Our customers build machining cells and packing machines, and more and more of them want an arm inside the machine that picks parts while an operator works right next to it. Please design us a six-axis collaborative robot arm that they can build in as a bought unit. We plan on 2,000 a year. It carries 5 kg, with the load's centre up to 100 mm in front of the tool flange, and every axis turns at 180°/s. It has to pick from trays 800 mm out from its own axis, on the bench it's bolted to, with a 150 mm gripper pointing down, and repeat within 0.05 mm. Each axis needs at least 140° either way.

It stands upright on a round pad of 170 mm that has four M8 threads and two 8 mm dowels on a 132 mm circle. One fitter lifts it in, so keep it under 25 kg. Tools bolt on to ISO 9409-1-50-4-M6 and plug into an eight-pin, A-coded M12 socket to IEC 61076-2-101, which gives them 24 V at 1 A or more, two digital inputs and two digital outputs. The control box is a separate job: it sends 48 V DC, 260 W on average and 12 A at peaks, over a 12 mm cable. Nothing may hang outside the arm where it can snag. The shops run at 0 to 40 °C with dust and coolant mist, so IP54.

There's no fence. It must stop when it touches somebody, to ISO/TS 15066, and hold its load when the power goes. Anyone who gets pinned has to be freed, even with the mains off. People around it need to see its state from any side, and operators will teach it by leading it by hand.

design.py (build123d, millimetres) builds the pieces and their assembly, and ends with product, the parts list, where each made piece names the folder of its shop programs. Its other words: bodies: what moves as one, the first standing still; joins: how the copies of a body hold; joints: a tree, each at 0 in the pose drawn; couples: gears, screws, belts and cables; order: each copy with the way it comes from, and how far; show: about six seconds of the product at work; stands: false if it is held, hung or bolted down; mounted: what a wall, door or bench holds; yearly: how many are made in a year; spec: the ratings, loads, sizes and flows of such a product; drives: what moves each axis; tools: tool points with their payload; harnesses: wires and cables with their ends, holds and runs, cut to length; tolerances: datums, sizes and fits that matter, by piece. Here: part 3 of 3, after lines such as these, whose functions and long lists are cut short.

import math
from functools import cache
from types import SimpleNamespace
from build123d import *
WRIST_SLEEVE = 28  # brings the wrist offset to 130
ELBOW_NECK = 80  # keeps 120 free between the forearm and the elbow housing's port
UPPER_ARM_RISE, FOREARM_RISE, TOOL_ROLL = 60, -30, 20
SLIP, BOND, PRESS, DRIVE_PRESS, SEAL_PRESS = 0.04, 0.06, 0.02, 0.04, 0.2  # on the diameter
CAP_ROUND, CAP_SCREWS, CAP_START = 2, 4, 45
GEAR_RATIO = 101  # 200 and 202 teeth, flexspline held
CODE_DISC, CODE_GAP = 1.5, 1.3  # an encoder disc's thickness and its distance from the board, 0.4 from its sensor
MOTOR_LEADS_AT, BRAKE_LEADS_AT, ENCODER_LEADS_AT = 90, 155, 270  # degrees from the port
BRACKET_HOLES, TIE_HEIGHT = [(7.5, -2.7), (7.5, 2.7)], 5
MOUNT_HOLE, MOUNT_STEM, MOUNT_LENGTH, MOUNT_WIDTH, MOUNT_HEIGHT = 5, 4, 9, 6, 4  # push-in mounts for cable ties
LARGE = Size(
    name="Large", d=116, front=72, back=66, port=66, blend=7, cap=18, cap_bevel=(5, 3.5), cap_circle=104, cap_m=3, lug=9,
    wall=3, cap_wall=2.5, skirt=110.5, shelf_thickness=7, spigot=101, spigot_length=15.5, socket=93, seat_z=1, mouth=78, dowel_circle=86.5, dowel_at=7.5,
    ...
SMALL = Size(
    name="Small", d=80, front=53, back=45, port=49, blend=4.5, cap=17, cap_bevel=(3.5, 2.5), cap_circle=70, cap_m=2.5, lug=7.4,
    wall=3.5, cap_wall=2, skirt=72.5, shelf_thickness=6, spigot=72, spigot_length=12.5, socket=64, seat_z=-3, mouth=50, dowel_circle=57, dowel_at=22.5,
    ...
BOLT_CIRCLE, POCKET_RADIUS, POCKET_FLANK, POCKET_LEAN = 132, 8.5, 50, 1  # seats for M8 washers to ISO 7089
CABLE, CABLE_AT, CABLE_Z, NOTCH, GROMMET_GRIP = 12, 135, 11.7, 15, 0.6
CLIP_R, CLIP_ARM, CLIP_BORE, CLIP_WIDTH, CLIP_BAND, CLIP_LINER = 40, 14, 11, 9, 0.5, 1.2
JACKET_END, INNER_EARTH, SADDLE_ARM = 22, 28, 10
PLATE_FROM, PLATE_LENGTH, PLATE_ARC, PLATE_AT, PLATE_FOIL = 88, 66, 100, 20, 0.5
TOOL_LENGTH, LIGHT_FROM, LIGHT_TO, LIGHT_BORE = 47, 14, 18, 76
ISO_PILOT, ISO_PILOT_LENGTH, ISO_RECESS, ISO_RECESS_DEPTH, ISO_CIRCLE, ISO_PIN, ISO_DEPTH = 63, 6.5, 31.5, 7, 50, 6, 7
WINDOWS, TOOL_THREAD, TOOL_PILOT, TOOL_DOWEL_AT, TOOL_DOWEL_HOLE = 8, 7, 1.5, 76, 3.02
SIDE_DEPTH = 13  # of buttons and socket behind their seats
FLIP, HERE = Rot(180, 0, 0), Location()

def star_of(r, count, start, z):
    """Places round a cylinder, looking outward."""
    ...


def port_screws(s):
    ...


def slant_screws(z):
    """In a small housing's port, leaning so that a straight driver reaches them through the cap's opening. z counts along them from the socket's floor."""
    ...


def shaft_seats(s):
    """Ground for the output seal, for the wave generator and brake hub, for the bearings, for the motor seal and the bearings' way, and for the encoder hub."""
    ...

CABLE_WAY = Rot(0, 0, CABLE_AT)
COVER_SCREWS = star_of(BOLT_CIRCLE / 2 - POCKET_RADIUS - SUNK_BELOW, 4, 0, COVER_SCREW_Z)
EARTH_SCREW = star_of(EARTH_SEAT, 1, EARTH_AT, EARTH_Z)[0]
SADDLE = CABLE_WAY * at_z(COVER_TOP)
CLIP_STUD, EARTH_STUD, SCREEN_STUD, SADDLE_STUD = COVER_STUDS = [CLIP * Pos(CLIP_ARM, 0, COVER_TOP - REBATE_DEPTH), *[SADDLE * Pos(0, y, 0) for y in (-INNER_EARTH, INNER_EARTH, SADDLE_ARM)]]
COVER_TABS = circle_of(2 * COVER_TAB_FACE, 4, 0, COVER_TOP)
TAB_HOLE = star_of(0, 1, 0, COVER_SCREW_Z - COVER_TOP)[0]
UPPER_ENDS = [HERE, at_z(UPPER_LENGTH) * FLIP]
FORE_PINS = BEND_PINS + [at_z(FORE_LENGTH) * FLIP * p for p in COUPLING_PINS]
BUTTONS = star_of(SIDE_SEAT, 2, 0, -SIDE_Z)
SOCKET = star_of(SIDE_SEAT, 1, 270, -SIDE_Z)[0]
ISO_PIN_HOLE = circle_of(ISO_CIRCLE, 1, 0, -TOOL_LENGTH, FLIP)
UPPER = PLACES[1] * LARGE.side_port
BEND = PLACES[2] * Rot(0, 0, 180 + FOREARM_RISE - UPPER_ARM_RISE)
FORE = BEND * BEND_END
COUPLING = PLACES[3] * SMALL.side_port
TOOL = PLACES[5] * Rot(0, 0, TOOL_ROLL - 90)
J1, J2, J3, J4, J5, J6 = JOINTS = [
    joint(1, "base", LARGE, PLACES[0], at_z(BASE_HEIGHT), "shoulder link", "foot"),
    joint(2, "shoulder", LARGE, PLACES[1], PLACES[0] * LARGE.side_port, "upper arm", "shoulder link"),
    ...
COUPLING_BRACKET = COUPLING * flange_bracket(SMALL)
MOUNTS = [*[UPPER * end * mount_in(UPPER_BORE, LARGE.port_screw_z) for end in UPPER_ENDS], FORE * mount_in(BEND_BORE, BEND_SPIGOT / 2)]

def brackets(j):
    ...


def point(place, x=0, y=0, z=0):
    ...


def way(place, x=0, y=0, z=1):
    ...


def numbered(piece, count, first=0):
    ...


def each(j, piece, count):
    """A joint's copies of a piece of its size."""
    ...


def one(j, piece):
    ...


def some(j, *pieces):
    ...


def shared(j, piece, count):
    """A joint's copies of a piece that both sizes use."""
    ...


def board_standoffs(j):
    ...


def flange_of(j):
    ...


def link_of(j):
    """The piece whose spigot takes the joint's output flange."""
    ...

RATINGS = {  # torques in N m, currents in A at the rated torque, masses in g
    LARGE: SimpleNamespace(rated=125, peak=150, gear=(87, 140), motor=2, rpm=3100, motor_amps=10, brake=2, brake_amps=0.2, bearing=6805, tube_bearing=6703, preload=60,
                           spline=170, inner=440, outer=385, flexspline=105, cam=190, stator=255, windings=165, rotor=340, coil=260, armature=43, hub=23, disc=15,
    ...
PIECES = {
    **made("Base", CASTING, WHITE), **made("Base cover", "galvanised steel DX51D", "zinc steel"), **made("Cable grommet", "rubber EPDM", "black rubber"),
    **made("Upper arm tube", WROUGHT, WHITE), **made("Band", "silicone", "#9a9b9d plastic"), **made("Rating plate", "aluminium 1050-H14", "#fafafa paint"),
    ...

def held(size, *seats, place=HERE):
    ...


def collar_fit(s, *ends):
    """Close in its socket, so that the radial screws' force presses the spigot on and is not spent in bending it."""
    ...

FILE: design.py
def close_fits(s, *flanges):
    """The flanges' collars, the press fits that carry the encoders, and the journals by which the bearings hold the rotor against the gear's thrust."""
    root, tip, journal = (s.seat_z + s.outer_seal_z) / 2, s.output_disc_z + CODE_DISC, shaft_seats(s)[2]
    return {**{flange: held("H7", (s.tube_end, root)) + collar_fit(s, HERE) for flange in flanges},
            f"{s.name} cable tube": held("js7", (s.tube_end + DRIVE_PRESS, root), (s.tube_tip + DRIVE_PRESS, tip)),
            f"{s.name} output encoder hub": held("H7", (s.tube_tip, tip)),
            f"{s.name} motor encoder hub": held("H7", (s.neck, (s.hub_end + s.shaft_end) / 2)),
            f"{s.name} rotor shaft": held("js5", *[(journal, z + s.bearing_width / 2) for z in (s.front_bearing_z, s.rear_bearing_z)])}


FITS = {
    **close_fits(LARGE, "Large output flange"), **close_fits(SMALL, "Small output flange", "Long output flange"),
    "Upper arm tube": collar_fit(LARGE, *UPPER_ENDS),
    # ISO 9409-1-50-4-M6: recess and pin hole H7, and the pilot's band lies inside 63 h8
    "Tool flange": [*held("H7", (ISO_RECESS, ISO_RECESS_DEPTH / 2 - TOOL_LENGTH)), *held("H7", (ISO_PIN, -ISO_DEPTH / 2), place=ISO_PIN_HOLE[0]),
                    *held("js7", (ISO_PILOT - PRESS, ISO_PILOT_LENGTH / 2 - TOOL_LENGTH))]}
TOLERANCES = {piece: {"features": fits} for piece, fits in FITS.items()}


# ---------------------------------------------------------------- bodies, joins and joints
def heat_path(j):
    """In the order of fitting; the plate lies on its lugs with heat paste. A small board loses under 1 W, and needs none."""
    return [shared(j, "Heat plate", 1), shared(j, "Heat plate screw", 2), shared(j, "Heat pad", 1)] if j.s is LARGE else []


def shell_copies(j):
    # The brake's armature stands released; without current it slides by its stroke and clamps the floating disc against the pressure plate
    return [*some(j, "housing", "cap", "cap ring", "module dowel", "motor carrier", "stator", "windings", "motor seal", "wave spring", "bearing plate", "brake body", "brake armature",
                  "flexspline", "output bearing outer", "reading board", "drive board"),
            *each(j, "cap screw", CAP_SCREWS), *each(j, "module screw", j.s.screws), *each(j, "rotor bearing outer", 2), *each(j, "plate screw", 6), *each(j, "brake screw", 3),
            *each(j, "gear screw", 4), *each(j, "standoff", 3), *board_standoffs(j), *shared(j, "Board screw", 3),
            shared(j, "Cable bracket", 2)[1], *shared(j, "Bracket screw", 4)[2:], *shared(j, "Bracket nut", 2), *[copy for copies in heat_path(j) for copy in copies]]


def output_copies(j):
    return [flange_of(j), *some(j, "output bearing inner", "circular spline", "output seal", "cable tube", "tube bearing inner", "output encoder hub", "output encoder ring", "port dowel", "seam seal"),
            *each(j, "output screw", j.s.screws), *each(j, "port screw", j.s.screws), one(j, "output shim"), shared(j, "Cable bracket", 2)[0], *shared(j, "Bracket screw", 4)[:2]]


def rotor_copies(j):
    return [*some(j, "rotor shaft", "magnet rotor", "wave generator", "brake hub", "brake disc", "motor encoder hub", "motor encoder ring", "tube bearing outer"),
            *each(j, "rotor bearing inner", 2), one(j, "motor shim")]


def upper_arm_screws(end):
    return numbered("Large port screw", LARGE.screws, 3 + end)


COUPLING_SCREWS, COUPLING_BRACKET_SCREWS = numbered("Coupling screw", 2), numbered("Bracket screw", 2, 12)
LINKS = {
    "foot": ["Base-1", "Base cover-1", "Base gasket-1", *numbered("Cover screw", 4), "Cable grommet-1", "Cable clip-1", "Cable clip liner-1", "Cable clip spacer-1", "Tie saddle-1", "Earth screw-1",
             *numbered("Cover tab", 4), *numbered("Cover nut", 4), *numbered("Cover stud", 4), *numbered("Stud nut", 4), *numbered("Washer", 5)],
    "shoulder link": [],
    "upper arm": ["Upper arm tube-1", "Band-1", "Band-2", "Rating plate-1", "Tie mount-1", "Tie mount-2", "Large port dowel-4", "Large port dowel-5", *upper_arm_screws(0), *upper_arm_screws(1)],
    "forearm": ["Forearm bend-1", "Forearm tube-1", "Forearm coupling-1", *numbered("Forearm pin", 4), "Wrist sleeve-1", "Tie mount-3",
                "Small port dowel-4", "Small seam seal-4", *COUPLING_SCREWS, "Cable bracket-13", *COUPLING_BRACKET_SCREWS],
    "first wrist link": [],
    "second wrist link": [],
    "tool end": ["Tool body-1", "Tool dowel-1", "Light ring-1", "Tool flange-1", "Tool board-1", "Tool socket-1", "Tool socket insert-1", "Tool socket cap-1", *numbered("Tool button", 2), *numbered("Light ring seal", 2),
                 *numbered("Tool flange screw", WINDOWS), *numbered("Tool board spacer", 4), *numbered("Tool heat pad", 2), *numbered("Tool board screw", 4)]}
BODIES = {body: own + [c for j in JOINTS if j.shell_body == body for c in shell_copies(j)] + [c for j in JOINTS if j.output_body == body for c in output_copies(j)]
          for body, own in LINKS.items()} | {f"{j.name} rotor": rotor_copies(j) for j in JOINTS}


def joint_joins(j):
    """The front bearing is set in retaining compound and takes the wave generator's thrust; the rear one floats on its spring."""
    # Every screw but the caps' is also set with medium thread locker, which seals its thread
    # The caps' screws go in dry, since the liquid would craze the caps; their holes are blind, and the squeezed ring keeps them tight.
    # The radial screws are of class 10.9, tightened crosswise: M4 to 3.4 N m, M3 to 1.4 N m.
    # Anaerobic flange sealant on both faces of the circular spline and of the flexspline's brim keeps the gear's grease in
    carrier, shaft, tube = some(j, "motor carrier", "rotor shaft", "cable tube")
    return [[one(j, "stator"), carrier, "glue"], [one(j, "motor seal"), carrier, "press"], [one(j, "module dowel"), carrier, "press"], [each(j, "rotor bearing outer", 2)[0], carrier, "glue"],
            [one(j, "magnet rotor"), shaft, "glue"], [one(j, "wave generator"), shaft, "press"], [one(j, "brake hub"), shaft, "press"],
            *[[ring, shaft, "press"] for ring in each(j, "rotor bearing inner", 2)], *[[*some(j, f"{side} encoder ring", f"{side} encoder hub"), "glue"] for side in ("motor", "output")],
            [tube, flange_of(j), "press"], [one(j, "output seal"), flange_of(j), "press"], [one(j, "tube bearing inner"), tube, "press"], [one(j, "port dowel"), link_of(j), "press"],
            [one(j, "motor encoder hub"), shaft, "press"], [one(j, "output encoder hub"), tube, "press"]]


# The controller's limits to each side of a joint's middle, and how far from that middle it stands as drawn.
TRAVEL = {"base": (175, 0), "shoulder": (175, UPPER_ARM_RISE - 90), "elbow": (160, FOREARM_RISE - UPPER_ARM_RISE), "wrist 1": (175, 90 + FOREARM_RISE), "wrist 2": (175, 90), "wrist 3": (175, TOOL_ROLL - 90)}


def hinges(j):
    """The first two housings turn on their outputs; the others turn their outputs."""
    (limit, drawn), axis = TRAVEL[j.name], {"type": "hinge", "at": point(j.place, z=j.s.gear_end - j.s.brim - j.s.race_width / 2), "axis": way(j.place)}
    on, moves = (j.output_body, j.shell_body) if j.number < 3 else (j.shell_body, j.output_body)
    return [{"name": j.name, "on": on, "moves": moves, "range": [-limit - drawn, limit - drawn], **axis},
            {"name": f"{j.name} rotor", "on": j.shell_body, "moves": f"{j.name} rotor", **axis}]


def gearing(j):
    return {"follows": f"{j.name} rotor", "drive": j.name, "ratio": -GEAR_RATIO if j.number < 3 else GEAR_RATIO, "unit": True,
            "between": some(j, "wave generator", "flexspline" if j.number < 3 else "circular spline")}


# ---------------------------------------------------------------- order of assembly
def put(copies, place, travel, side=1):
    return {"put": [copies] if isinstance(copies, str) else copies, "from": way(place, z=side), "travel": travel}


def radially(screws, place, spots, travel=20):
    return [put(screw, place * spot, travel) for screw, spot in zip(screws, spots)]


def build_module(j):
    """Motor, brake, gear, output flange and encoders, built and tested on the bench."""
    s, p, far = j.s, j.place, j.s.end
    front, rear = zip(each(j, "rotor bearing inner", 2), each(j, "rotor bearing outer", 2))
    return [
        *[{"group": f"{j.name} {side} encoder", "steps": [{"put": some(j, f"{side} encoder hub")}, put(one(j, f"{side} encoder ring"), p, 20, face)]} for side, face in (("motor", 1), ("output", -1))],
        # Both hubs are pressed on while the shaft stands on its rotor collar in a sleeve anvil, so that no bearing takes the force.
        # The shim is chosen from the gauged lengths of this shaft and of the carrier, plate, standoffs and sensor that go with it.
        {"group": f"{j.name} shaft", "steps": [
            {"put": some(j, "rotor shaft")}, put(one(j, "magnet rotor"), p, far), put(list(rear), p, far), put(one(j, "wave spring"), p, far), put(one(j, "bearing plate"), p, far),
            put(one(j, "brake hub"), p, far), put(some(j, "brake body", "brake armature", "brake disc"), p, far), put(each(j, "brake screw", 3), p, far),
            put(one(j, "motor shim"), p, 30), put(f"@{j.name} motor encoder", p, 30),
            # For the front bearing, and later the wave generator, a pin anvil meets the shaft's tail through the encoder hub's empty bearing seat.
            put(list(front), p, far, -1)]},
        {"group": f"{j.name} output", "steps": [
            {"put": [flange_of(j)]}, put(one(j, "output seal"), p, 20), put(one(j, "cable tube"), p, 30),
            put(shared(j, "Cable bracket", 2)[0], p, 40, -1), put(shared(j, "Bracket screw", 4)[:2], p, 40, -1)]},
        {"group": f"{j.name} module", "steps": [
            {"put": some(j, "motor carrier")}, put(some(j, "motor seal", "module dowel"), p, far), put(some(j, "stator", "windings"), p, far),
            # A mandrel through the shaft's bore guides it against the pull of its magnets.
            put(f"@{j.name} shaft", p, far), put(each(j, "plate screw", 6), p, far),
            # The wave generator is pressed on first, and the rest of the gear is eased over it while the shaft turns
            put(some(j, "flexspline", "wave generator", "circular spline", "output bearing inner", "output bearing outer"), p, far, -1), put(each(j, "gear screw", 4), p, far, -1),
            put(f"@{j.name} output", p, far, -1), put(each(j, "output screw", s.screws), p, far, -1),
            put(some(j, "tube bearing inner", "tube bearing outer"), p, 30),
            put(each(j, "standoff", 3), p, 40), put(one(j, "reading board"), p, 30), put(board_standoffs(j), p, 30),
            put(one(j, "output shim"), p, 30), put(f"@{j.name} output encoder", p, 30)]}]


def mount_module(j):
    """The module's output flange goes into the spigot of the link that it is screwed to."""
    # The seal is endless: it is warmed and stretched over the land into its groove
    return [put(one(j, "port dowel"), j.place, 30), {"put": some(j, "seam seal"), "in_place": "opened"}, put(f"@{j.name} module", j.place, 40),
            *radially(each(j, "port screw", j.s.screws), j.spigot, port_screws(j.s))]


def close_joint(j):
    """The screw ring, the heat plate and the drive board go in from the cap end."""
    p = j.place
    return [put(each(j, "module screw", j.s.screws), p, j.s.end), *[put(copies, p, 30) for copies in heat_path(j)],
            {"group": f"{j.name} drive", "steps": [{"put": some(j, "drive board")}, put(shared(j, "Cable bracket", 2)[1], p, 20),
                                                   put(shared(j, "Bracket screw", 4)[2:], p, 20), put(shared(j, "Bracket nut", 2), p, 20, -1)]},
            put(f"@{j.name} drive", p, 40), put(shared(j, "Board screw", 3), p, 40)]


def hang_link(j, *more):
    """A link with its module is pushed into the housing before it."""
    return [*build_module(j), {"group": j.output_body, "steps": [{"put": [link_of(j)]}, *mount_module(j), *more]},
            put(f"@{j.output_body}", j.place, j.s.end + WRIST_SLEEVE, -1), *close_joint(j)]


ORDER = [
    {"put": ["Base-1"]},
    *[step for j in (J1, J2) for step in (*build_module(j), *mount_module(j), put(one(j, "housing"), j.place, j.s.end), *close_joint(j))],
    {"group": "upper arm tube", "steps": [{"put": ["Upper arm tube-1"]}, *radially(numbered("Tie mount", 2), HERE, MOUNTS)]},
    put("Large port dowel-4", UPPER, 30), put("@upper arm tube", UPPER, 30), *radially(upper_arm_screws(0), UPPER, port_screws(LARGE)),
    # Both bands are slid onto the tube here, and pushed over the screw rings once the elbow housing is on
    {"group": "elbow housing", "steps": [{"put": ["Large housing-3"]}, put("Large port dowel-5", UPPER, 30, -1)]}, put("@elbow housing", UPPER, 30),
    *radially(upper_arm_screws(1), UPPER * UPPER_ENDS[1], port_screws(LARGE)),
    {"put": ["Band-1", "Band-2"], "in_place": "threaded"},
    {"group": "coupling", "steps": [{"put": ["Forearm coupling-1"]}, put("Cable bracket-13", COUPLING_BRACKET, 20), put(COUPLING_BRACKET_SCREWS, COUPLING_BRACKET, 20)]},
    {"group": "wrist housing", "steps": [{"put": ["Small housing-1"]}, put("Small port dowel-4", COUPLING, 30), {"put": ["Small seam seal-4"], "in_place": "opened"}, put("Wrist sleeve-1", J4.place, 30, -1)]},
    *hang_link(J3, put("Tie mount-3", MOUNTS[2], 20), put("Forearm tube-1", FORE, 40), put("@coupling", FORE, 60), *radially(numbered("Forearm pin", 4), FORE, FORE_PINS)),
    put("@wrist housing", FORE, 40), *radially(COUPLING_SCREWS, COUPLING, slant_screws(0), SMALL.d),
    *hang_link(J4), *hang_link(J5), *hang_link(J6),
    put("Tool dowel-1", TOOL, 30, -1), put(numbered("Tool heat pad", 2), TOOL, 30, -1),
    put(numbered("Tool board spacer", 4), TOOL, 30, -1), put("Tool board-1", TOOL, 30, -1), put(numbered("Tool board screw", 4), TOOL, 30, -1),
    *[put(copy, TOOL, 30, -1) for copy in ("Light ring seal-1", "Light ring-1", "Light ring seal-2")],
    {"group": "tool flange", "steps": [{"put": ["Tool flange-1"]}, *radially(numbered("Tool button", 2), TOOL, BUTTONS), put(["Tool socket-1", "Tool socket insert-1"], TOOL * SOCKET, 20)]},
    put("@tool flange", TOOL, 30, -1), put(numbered("Tool flange screw", WINDOWS), TOOL, 40, -1), put("Tool socket cap-1", TOOL * SOCKET, 20),
    *[put(copies, j.place, 30) for j in JOINTS for copies in (one(j, "cap ring"), one(j, "cap"), each(j, "cap screw", CAP_SCREWS))],
    put("Cable grommet-1", HERE, 30, -1),
    {"group": "base cover", "steps": [
        {"put": ["Base cover-1"]}, put(numbered("Cover tab", 4), HERE, 20), put(numbered("Cover stud", 4), HERE, 20, -1), *radially(numbered("Cover nut", 4), HERE, [p * TAB_HOLE * FLIP for p in COVER_TABS]),
        put(["Base gasket-1", "Tie saddle-1", "Cable clip spacer-1"], HERE, 40), put(["Cable clip-1", "Cable clip liner-1"], HERE, 40), put(numbered("Washer", 4), HERE, 40), put(numbered("Stud nut", 4), HERE, 40)]},

    put("@base cover", HERE, 40, -1), *radially(numbered("Cover screw", 4), HERE, COVER_SCREWS),
    put("Washer-5", EARTH_SCREW, 20), put("Earth screw-1", EARTH_SCREW, 20), put("Rating plate-1", UPPER * star_of(0, 1, PLATE_AT, 0)[0], 30)]


# ---------------------------------------------------------------- wiring
# 48 V comes from the control box, 5.4 A on average and 12 A at peaks, through a 10 A slow fuse and a contactor. The box's braking resistor
# and its chopper (52 V) lie on the arm's side of both and live on the rail, so they take the motors' energy also when the rail is open.
# The emergency stop's safety relay opens that contactor and two 48 V lines of its own, each behind a 1.6 A fuse, which no motor can feed:
# BRAKES (1 A) is the only supply of the six brake coils, and without STO every drive board's gate drivers lose their 12 V.
# AUX_48V (1.3 A, behind a 2 A fuse) is taken ahead of the contactor and feeds no bridge: controllers, encoders, CAN and the tool live on through a stop.
# To free a person, hold the link, take off that joint's cap and keep SW1 pressed: it lifts this one brake from AUX_48V, without the controller.
# With the mains gone, a 48 V battery on the AUX_48V and GND pins of the arm's plug does the same.
# Two wires a pole, the CAN pair, both stop lines and AUX_48V run from drive board to drive board (J1 at the hub, J2 at the rim).
# The thinner wires and 2 A contacts of the wrist leave the elbow's board by J6, behind a 3.5 A slow fuse.
# Each drive board makes 12 V and 3.3 V, and feeds its motor (J3), its brake behind a 0.5 A fuse (J4) and both encoders (J5).
# LEDs along its rim light the clear ring under its cap with 0.5 W from AUX_48V, so the state shows through a stop too.
# A large motor takes 12 A at peak through a 15 A plug and AWG16, and has a thermistor (J7); a small one 4.4 A through a 6 A plug and AWG22.
# A brake is lifted with 48 V and then held at half duty, on a quarter of the heat: 2.4 W in a large joint and 1.4 W in a small one.
# The tool board makes 24 V from AUX_48V for the light ring and, through a switched limiter of 2 A, for the socket (J2); it reads the two buttons (J3, J4).
BUS = [("+48V", "red"), ("+48V", "red"), ("GND", "black"), ("GND", "black"), ("CANH", "yellow"), ("CANL", "green"), ("BRAKES", "orange"), ("STO", "violet"), ("AUX_48V", "brown")]
TOOL_PINS = {9: 1, 3: 3, 4: 4, 5: 5, 6: 6}  # from the bus to the tool board's plug
BUS_AMPS, LOGIC_AMPS = [5.4, 4, 3, 2.4, 1.8, 1.4, 0.9], 0.06
ENCODER_WIRES = [("+12V", "red"), ("GND", "black"), ("SCK", "yellow"), ("MISO", "green"), ("MOSI", "blue"), ("CS_MOTOR", "white"), ("CS_OUTPUT", "grey")]
SOCKET_WIRES = [("TOOL_24V", "red"), ("GND", "blue"), ("DI0", "white"), ("DI1", "brown"), ("DO0", "green"), ("DO1", "yellow"), ("AI", "grey"), ("AO", "pink")]
SOCKET_PINS = {"white": 1, "brown": 2, "green": 3, "yellow": 4, "grey": 5, "pink": 6, "blue": 7, "red": 8}  # the socket's leads, to IEC 61076-2-101
LEADS = {  # heights of the bows over the drive board, where the motor's leads pass its edge, and free lengths
    LARGE: SimpleNamespace(bow=21.5, motor_bow=8, motor_at=121, hub=38, tube=146, port=105, motor=70, brake=72, encoder=37, motor_wire="AWG16 PTFE"),
    SMALL: SimpleNamespace(bow=15, motor_bow=15, motor_at=MOTOR_LEADS_AT, hub=25, tube=114, port=77, motor=56, brake=62, encoder=34, motor_wire="AWG22 PTFE")}
TOOL_LEADS, THERMISTOR_LEADS, EARTH_LEADS, CORES = 45, 85, 85, 8.4
BASE_PLUG = CABLE_WAY * Pos(-24, 0, 36) * Rot(90, 0, 0)
LUG_TURN = 30  # leads the earth core and the screen clear of the cover's tabs


def polar(j, r, angle, z):
    return point(j.place * Rot(0, 0, angle), x=r, z=z)


def plug(j, ref):
    """A plug goes on its wires after the motor's leads have passed the bearing plate, and the bus a small joint's tube."""
    return {"board": one(j, "drive board"), "ref": ref, "after": shared(j, "Board screw", 3)[0], "fitted_in_place": ref == "J3" or (ref, j.s) == ("J1", SMALL)}


def over_edge(j, angle, bow):
    """Up past a flat of the drive board, and over its edge."""
    s = j.s
    return [polar(j, s.rim_way, angle, s.reader_z), polar(j, s.rim_way - 1, angle, s.board_top + bow - 7), polar(j, s.board_flat - 1, angle, s.board_top + bow)]


def bus_amps(section):
    ahead = JOINTS[section:]
    return [BUS_AMPS[section] / 2] * 4 + [0.05, 0.05, round(sum(RATINGS[j.s].brake_amps for j in ahead), 2), 0.01, round(BUS_AMPS[-1] + LOGIC_AMPS * len(ahead), 2)]


def bus_wires(section, first, last):
    """Fine-stranded torsion wire. The tool board takes neither the motors' rail nor the stop lines."""
    power, names = "AWG20" if section < 3 else "AWG22", {"+48V": "WRIST_48V>+48V"} if section == 3 else {}
    far = TOOL_PINS if section == len(JOINTS) else {pin: pin for pin in range(1, len(BUS) + 1)}
    return [[names.get(net, net), f"{first}.{pin}", f"{last}.{far[pin]}", f"{power if pin < 5 else 'AWG26'} PTFE flex {colour}", amps]
            for pin, ((net, colour), amps) in enumerate(zip(BUS, bus_amps(section)), 1) if pin in far]


def joint_leads(j):
    s, leads, rating = j.s, LEADS[j.s], RATINGS[j.s]

    def harness(name, unit, ref, runs, wires, **holds):
        return {"name": f"{j.name} {name}", "after": shared(j, "Board screw", 3)[0], "ends": {"unit": unit, "drive": plug(j, ref)}, "holds": holds, "runs": runs,
                "wires": [[net, f"unit.{pin}", f"drive.{pin}", *wire] for pin, (net, *wire) in enumerate(wires, 1)]}

    motor = {"on": one(j, "windings"), "by": "lead", "at": polar(j, s.lead_circle / 2, MOTOR_LEADS_AT, s.winding_end), "out": way(j.place)}
    brake = {"on": one(j, "brake body"), "by": "lead", "at": polar(j, s.brake / 2, BRAKE_LEADS_AT, s.brake_z + 5), "out": way(j.place * Rot(0, 0, BRAKE_LEADS_AT), 1, 0, 0)}
    sleeve_end = s.brake_z + 2  # a sleeve guards the motor's leads through the bearing plate
    sleeved = {"via": ["unit", sleeve_end - s.winding_end, "sleeve"], "cover": "sleeve"}
    phases = harness("motor", motor, "J3", [sleeved, ["sleeve", leads.motor, *over_edge(j, leads.motor_at, leads.motor_bow), "drive"]],
                     [(phase, f"{leads.motor_wire} {colour}", rating.motor_amps) for phase, colour in zip("UVW", ("red", "white", "blue"))],
                     sleeve={"at": polar(j, s.lead_circle / 2, MOTOR_LEADS_AT, sleeve_end), "along": way(j.place)})
    if s is LARGE:
        phases["ends"]["thermistor"] = plug(j, "J7")
        phases["runs"].append(["sleeve", THERMISTOR_LEADS, *over_edge(j, leads.motor_at + 5, 12), "thermistor"])
        phases["wires"] += [[net, f"unit.{3 + pin}", f"thermistor.{pin}", "AWG28 PTFE grey", 0.01] for pin, net in enumerate(("WINDING_HEAT", "GND"), 1)]
    return [phases,
            harness("brake", brake, "J4", [["unit", leads.brake, *over_edge(j, BRAKE_LEADS_AT, 14), "drive"]],
                    [("COIL", "AWG26 silicone orange", rating.brake_amps), ("BRAKE", "AWG26 silicone brown", rating.brake_amps)]),
            harness("encoders", {"board": one(j, "reading board"), "ref": "J1", "after": one(j, "reading board")}, "J5", [["unit", leads.encoder, *over_edge(j, ENCODER_LEADS_AT, 12)[1:], "drive"]],
                    [(net, f"AWG30 PTFE {colour}", 0.03) for net, colour in ENCODER_WIRES])]


def on_bracket(copy, place, s):
    return {"tie": copy, "at": point(place, x=-s.bundle / 2, z=TIE_HEIGHT), "along": way(place)}


def on_mount(number, bundle):
    return {"tie": f"Tie mount-{number}", "at": point(MOUNTS[number - 1], z=MOUNT_HEIGHT + bundle / 2), "along": way(MOUNTS[number - 1], 1, 0, 0)}


def through_joint(j, section, name, far_end, *runs, **holds):
    """From a drive board's hub through the joint's tube, in a braid against chafing and tied at both its ends, and on to the far end."""
    flange, board = (on_bracket(copy, place, j.s) for copy, place in zip(shared(j, "Cable bracket", 2), brackets(j)))
    board["after"], (ref, angle) = shared(j, "Board screw", 3)[0], ("J6", 270) if j is J3 else ("J1", 0)
    # CANH and CANL are also twisted with each other, from plug to plug
    return {"name": name, "ends": {"hub": plug(j, ref), "far": far_end}, "holds": {"board": board, "flange": flange, **holds},
            "runs": [["hub", LEADS[j.s].hub, polar(j, j.s.tie_r, angle, j.s.board_top + LEADS[j.s].bow), "board"], braided("board", LEADS[j.s].tube, "flange"), *runs],
            "wires": bus_wires(section, "hub", "far"), "after": board_standoffs(j)[0]}


def twisted(*via):
    return {"via": list(via), "cover": "twisted"}


def braided(*via):
    return {"via": list(via), "cover": "braid"}


def from_port(j):
    """From a housing's side port up beside the motor to the rim plug."""
    return [polar(j, j.s.rim_way, 0, j.s.brake_z + 8), *over_edge(j, 0, LEADS[j.s].bow)]


def base_plug(side, mate):
    """The pair of plugs in the foot, at which the supply cable comes off with the cover."""
    return {"by": "Micro-Fit 2x5", "at": point(BASE_PLUG), "out": way(BASE_PLUG, z=side), "row": way(BASE_PLUG, 1, 0, 0), "mates": mate, "after": "@base cover"}


def supply_harness():
    """Clamped, earthed and tied on the cover before that goes in. The earth core has the most slack."""
    outward, inward = way(CABLE_WAY, 1, 0, 0), way(CABLE_WAY, -1, 0, 0)
    lug = lambda number, stud, turn: {"on": f"Cover stud-{number}", "by": "ring M4", "at": point(stud), "out": way(CABLE_WAY * Rot(0, 0, turn), -1, 0, 0), "row": [0, 0, 1]}
    cores = [(net, colour, amps) for (net, colour), amps in zip(BUS, bus_amps(0))]
    # The cable is threaded through the grommet before it is stripped, and runs on to its plug at the control box
    return {"name": "supply", "after": "Cable clip-1",
            "ends": {"box": {"by": "open", "at": point(CABLE_WAY, x=CLIP_R + 60, z=CABLE_Z), "out": inward}, "jacket": {"by": "strip", "at": point(CABLE_WAY, x=JACKET_END, z=CABLE_Z), "along": outward},
                     "plug": base_plug(1, "base bus.far"), "earth": lug(2, EARTH_STUD, -LUG_TURN), "screen": lug(3, SCREEN_STUD, LUG_TURN)},
            "holds": {"clip": {"by": "Cable clip liner-1", "at": point(CABLE_WAY, x=CLIP_R, z=CABLE_Z), "along": outward},
                      "tie": {"tie": "Tie saddle-1", "at": point(SADDLE, z=1.5 * MOUNT_HEIGHT + CORES / 2), "along": outward}},
            "runs": [["box", 60, "clip", CLIP_R - JACKET_END, "jacket"], ["jacket", JACKET_END, "tie", 60, "plug"], ["jacket", EARTH_LEADS, "earth"], ["jacket", EARTH_LEADS - 15, "screen"]],
            "wires": [*[[net, f"jacket.{pin}", f"plug.{pin}", f"0.75 mm2 {colour}", amps] for pin, (net, colour, amps) in enumerate(cores, 1)],
                      ["PE", "jacket.10", "earth.1", "0.75 mm2 green-yellow"], ["SCREEN", "jacket.11", "screen.1", "0.75 mm2 grey"]],
            "cables": [{"kind": "10x0.75 screened robot cable", "d": CABLE, "from": "box", "to": "jacket",
                        "cores": [[net, str(pin), str(pin), colour, amps] for pin, (net, colour, amps) in enumerate([*cores, ("PE", "green-yellow", 0), ("SCREEN", "grey", 0)], 1)]}]}


def tool_leads(name, copy, place, ref, wires):
    """Long enough to be plugged before the flange is put on."""
    unit = {"on": copy, "by": "lead", "at": point(TOOL * place, z=-SIDE_DEPTH), "out": way(TOOL * place, z=-1)}
    return {"name": name, "after": "Light ring-1", "ends": {"unit": unit, "board": {"board": "Tool board-1", "ref": ref}}, "runs": [["unit", TOOL_LEADS, "board"]],
            "wires": [[net, f"unit.{SOCKET_PINS[colour] if ref == 'J2' else pin}", f"board.{pin}", f"{'AWG26' if ref == 'J2' else 'AWG28'} PTFE {colour}",
                       1.6 if ref == "J2" and pin in (1, 2, 5, 6) else 0.1] for pin, (net, colour) in enumerate(wires, 1)]}


HARNESSES = [
    supply_harness(),
    through_joint(J1, 0, "base bus", base_plug(-1, "supply.plug"), ["flange", 140, point(CABLE_WAY, 25, -15, 50), point(CABLE_WAY, 15, 28, 40), "far"]),
    through_joint(J2, 1, "shoulder bus", plug(J1, "J2"), twisted("flange", LEADS[LARGE].port, *from_port(J1), "far")),
    {"name": "upper arm bus", "after": "Tie mount-2", "ends": {"shoulder": plug(J2, "J2"), "elbow": plug(J3, "J2")}, "wires": bus_wires(2, "shoulder", "elbow"),
     "holds": {"near": on_mount(1, LARGE.bundle), "end": on_mount(2, LARGE.bundle)},
     "runs": [twisted("shoulder", 85, *from_port(J2)[:0:-1], "near"), braided("near", 278, "end"), twisted("end", 85, *from_port(J3)[1:], "elbow")]},
    through_joint(J3, 3, "forearm bus", plug(J4, "J2"), braided("flange", 115 + ELBOW_NECK, point(BEND, y=5, z=-ELBOW_NECK), point(BEND, x=25, z=-ELBOW_NECK - 40), "bend", 274, "coupling"), twisted("coupling", LEADS[SMALL].port, *from_port(J4), "far"),
                  bend=on_mount(3, SMALL.bundle) | {"after": "Tie mount-3"}, coupling=on_bracket("Cable bracket-13", COUPLING_BRACKET, SMALL) | {"after": "@coupling"}),
    through_joint(J4, 4, "wrist 1 bus", plug(J5, "J2"), twisted("flange", 97, *from_port(J5), "far")),
    through_joint(J5, 5, "wrist 2 bus", plug(J6, "J2"), twisted("flange", LEADS[SMALL].port, *from_port(J6), "far")),
    through_joint(J6, 6, "tool bus", {"board": "Tool board-1", "ref": "J1", "after": "Tool board screw-1"}, twisted("flange", 38, point(TOOL, z=-20), point(TOOL, y=6, z=-30), "far")),
    *[harness for j in JOINTS for harness in joint_leads(j)],
    tool_leads("tool socket", "Tool socket insert-1", SOCKET, "J2", SOCKET_WIRES),
    tool_leads("guide button", "Tool button-1", BUTTONS[0], "J3", [("GUIDE", "white"), ("GND", "black")]),
    tool_leads("record button", "Tool button-2", BUTTONS[1], "J4", [("RECORD", "yellow"), ("GND", "black")])]

product = {
    "name": "Six-axis collaborative robot arm, 5 kg",
    "yearly": 2000,
    "pieces": PIECES,
    "tolerances": TOLERANCES,
    "bodies": BODIES,
    "joins": [*[join for j in JOINTS for join in joint_joins(j)],
              ["Forearm tube-1", "Forearm bend-1", "glue"], ["Forearm tube-1", "Forearm coupling-1", "glue"], ["Wrist sleeve-1", "Small housing-1", "glue"],
              *[[pin, "Forearm tube-1", "press"] for pin in numbered("Forearm pin", 4)],
              ["Large port dowel-4", "Large housing-2", "press"], ["Large port dowel-5", "Large housing-3", "press"], ["Small port dowel-4", "Small housing-1", "press"],
              *[[mount, on, "press"] for mount, on in zip(numbered("Tie mount", 3), ("Upper arm tube-1", "Upper arm tube-1", "Forearm bend-1"))],
              *[[copy, "Base cover-1", "press"] for copy in numbered("Cover stud", 4)], ["Tool dowel-1", "Tool body-1", "press"],
              *[join for tab, nut in zip(numbered("Cover tab", 4), numbered("Cover nut", 4)) for join in ([tab, "Base cover-1", "weld"], [nut, tab, "press"])],  # spot welds
              *[[pad, plate, "glue"] for pad, plate in zip(numbered("Heat pad", 3), numbered("Heat plate", 3))], ["Base gasket-1", "Base cover-1", "glue"],
              *[[pad, "Tool body-1", "glue"] for pad in numbered("Tool heat pad", 2)],
              ["Rating plate-1", "Upper arm tube-1", "glue"], ["Cable grommet-1", "Base-1", "glue"]],
    "joints": [hinge for j in JOINTS for hinge in hinges(j)],
    "couples": [gearing(j) for j in JOINTS],
    "drives": [{"joint": j.name, "by": some(j, "stator", "magnet rotor"), "rated": RATINGS[j.s].rated, "peak": RATINGS[j.s].peak, "speed": 180, "brake": True} for j in JOINTS],
    "tools": [{"on": "Tool flange-1", "at": point(TOOL, z=-TOOL_LENGTH), "payload_kg": 5}],
    "order": ORDER,
    "harnesses": HARNESSES,
    "show": [{"move": {"base": -45, "shoulder": -12, "elbow": 6, "wrist 1": 84}, "seconds": 1.3},
             {"move": {"shoulder": 25, "elbow": -5, "wrist 1": 110}, "seconds": 1},
             {"move": {"base": 60, "wrist 3": 180}, "seconds": 1.5},
             {"move": {"shoulder": 5, "elbow": 40, "wrist 1": 45, "wrist 2": -70}, "seconds": 1.2},
             {"move": {j.name: 0 for j in JOINTS}, "seconds": 1.5}],
    "stands": False,
    "mounted": ["Base-1"],
    "spec": {"grams": 22300, "volts": 48, "watts": 260, "ip": 54, "mates": [["Base-1", f"PCD {BOLT_CIRCLE}"], ["Tool flange-1", f"PCD {ISO_CIRCLE}"]],
             "loads": [{"on": "Tool flange-1", "newtons": 50, "way": [0, 0, -1], "at": point(TOOL, z=-TOOL_LENGTH)}]},
}
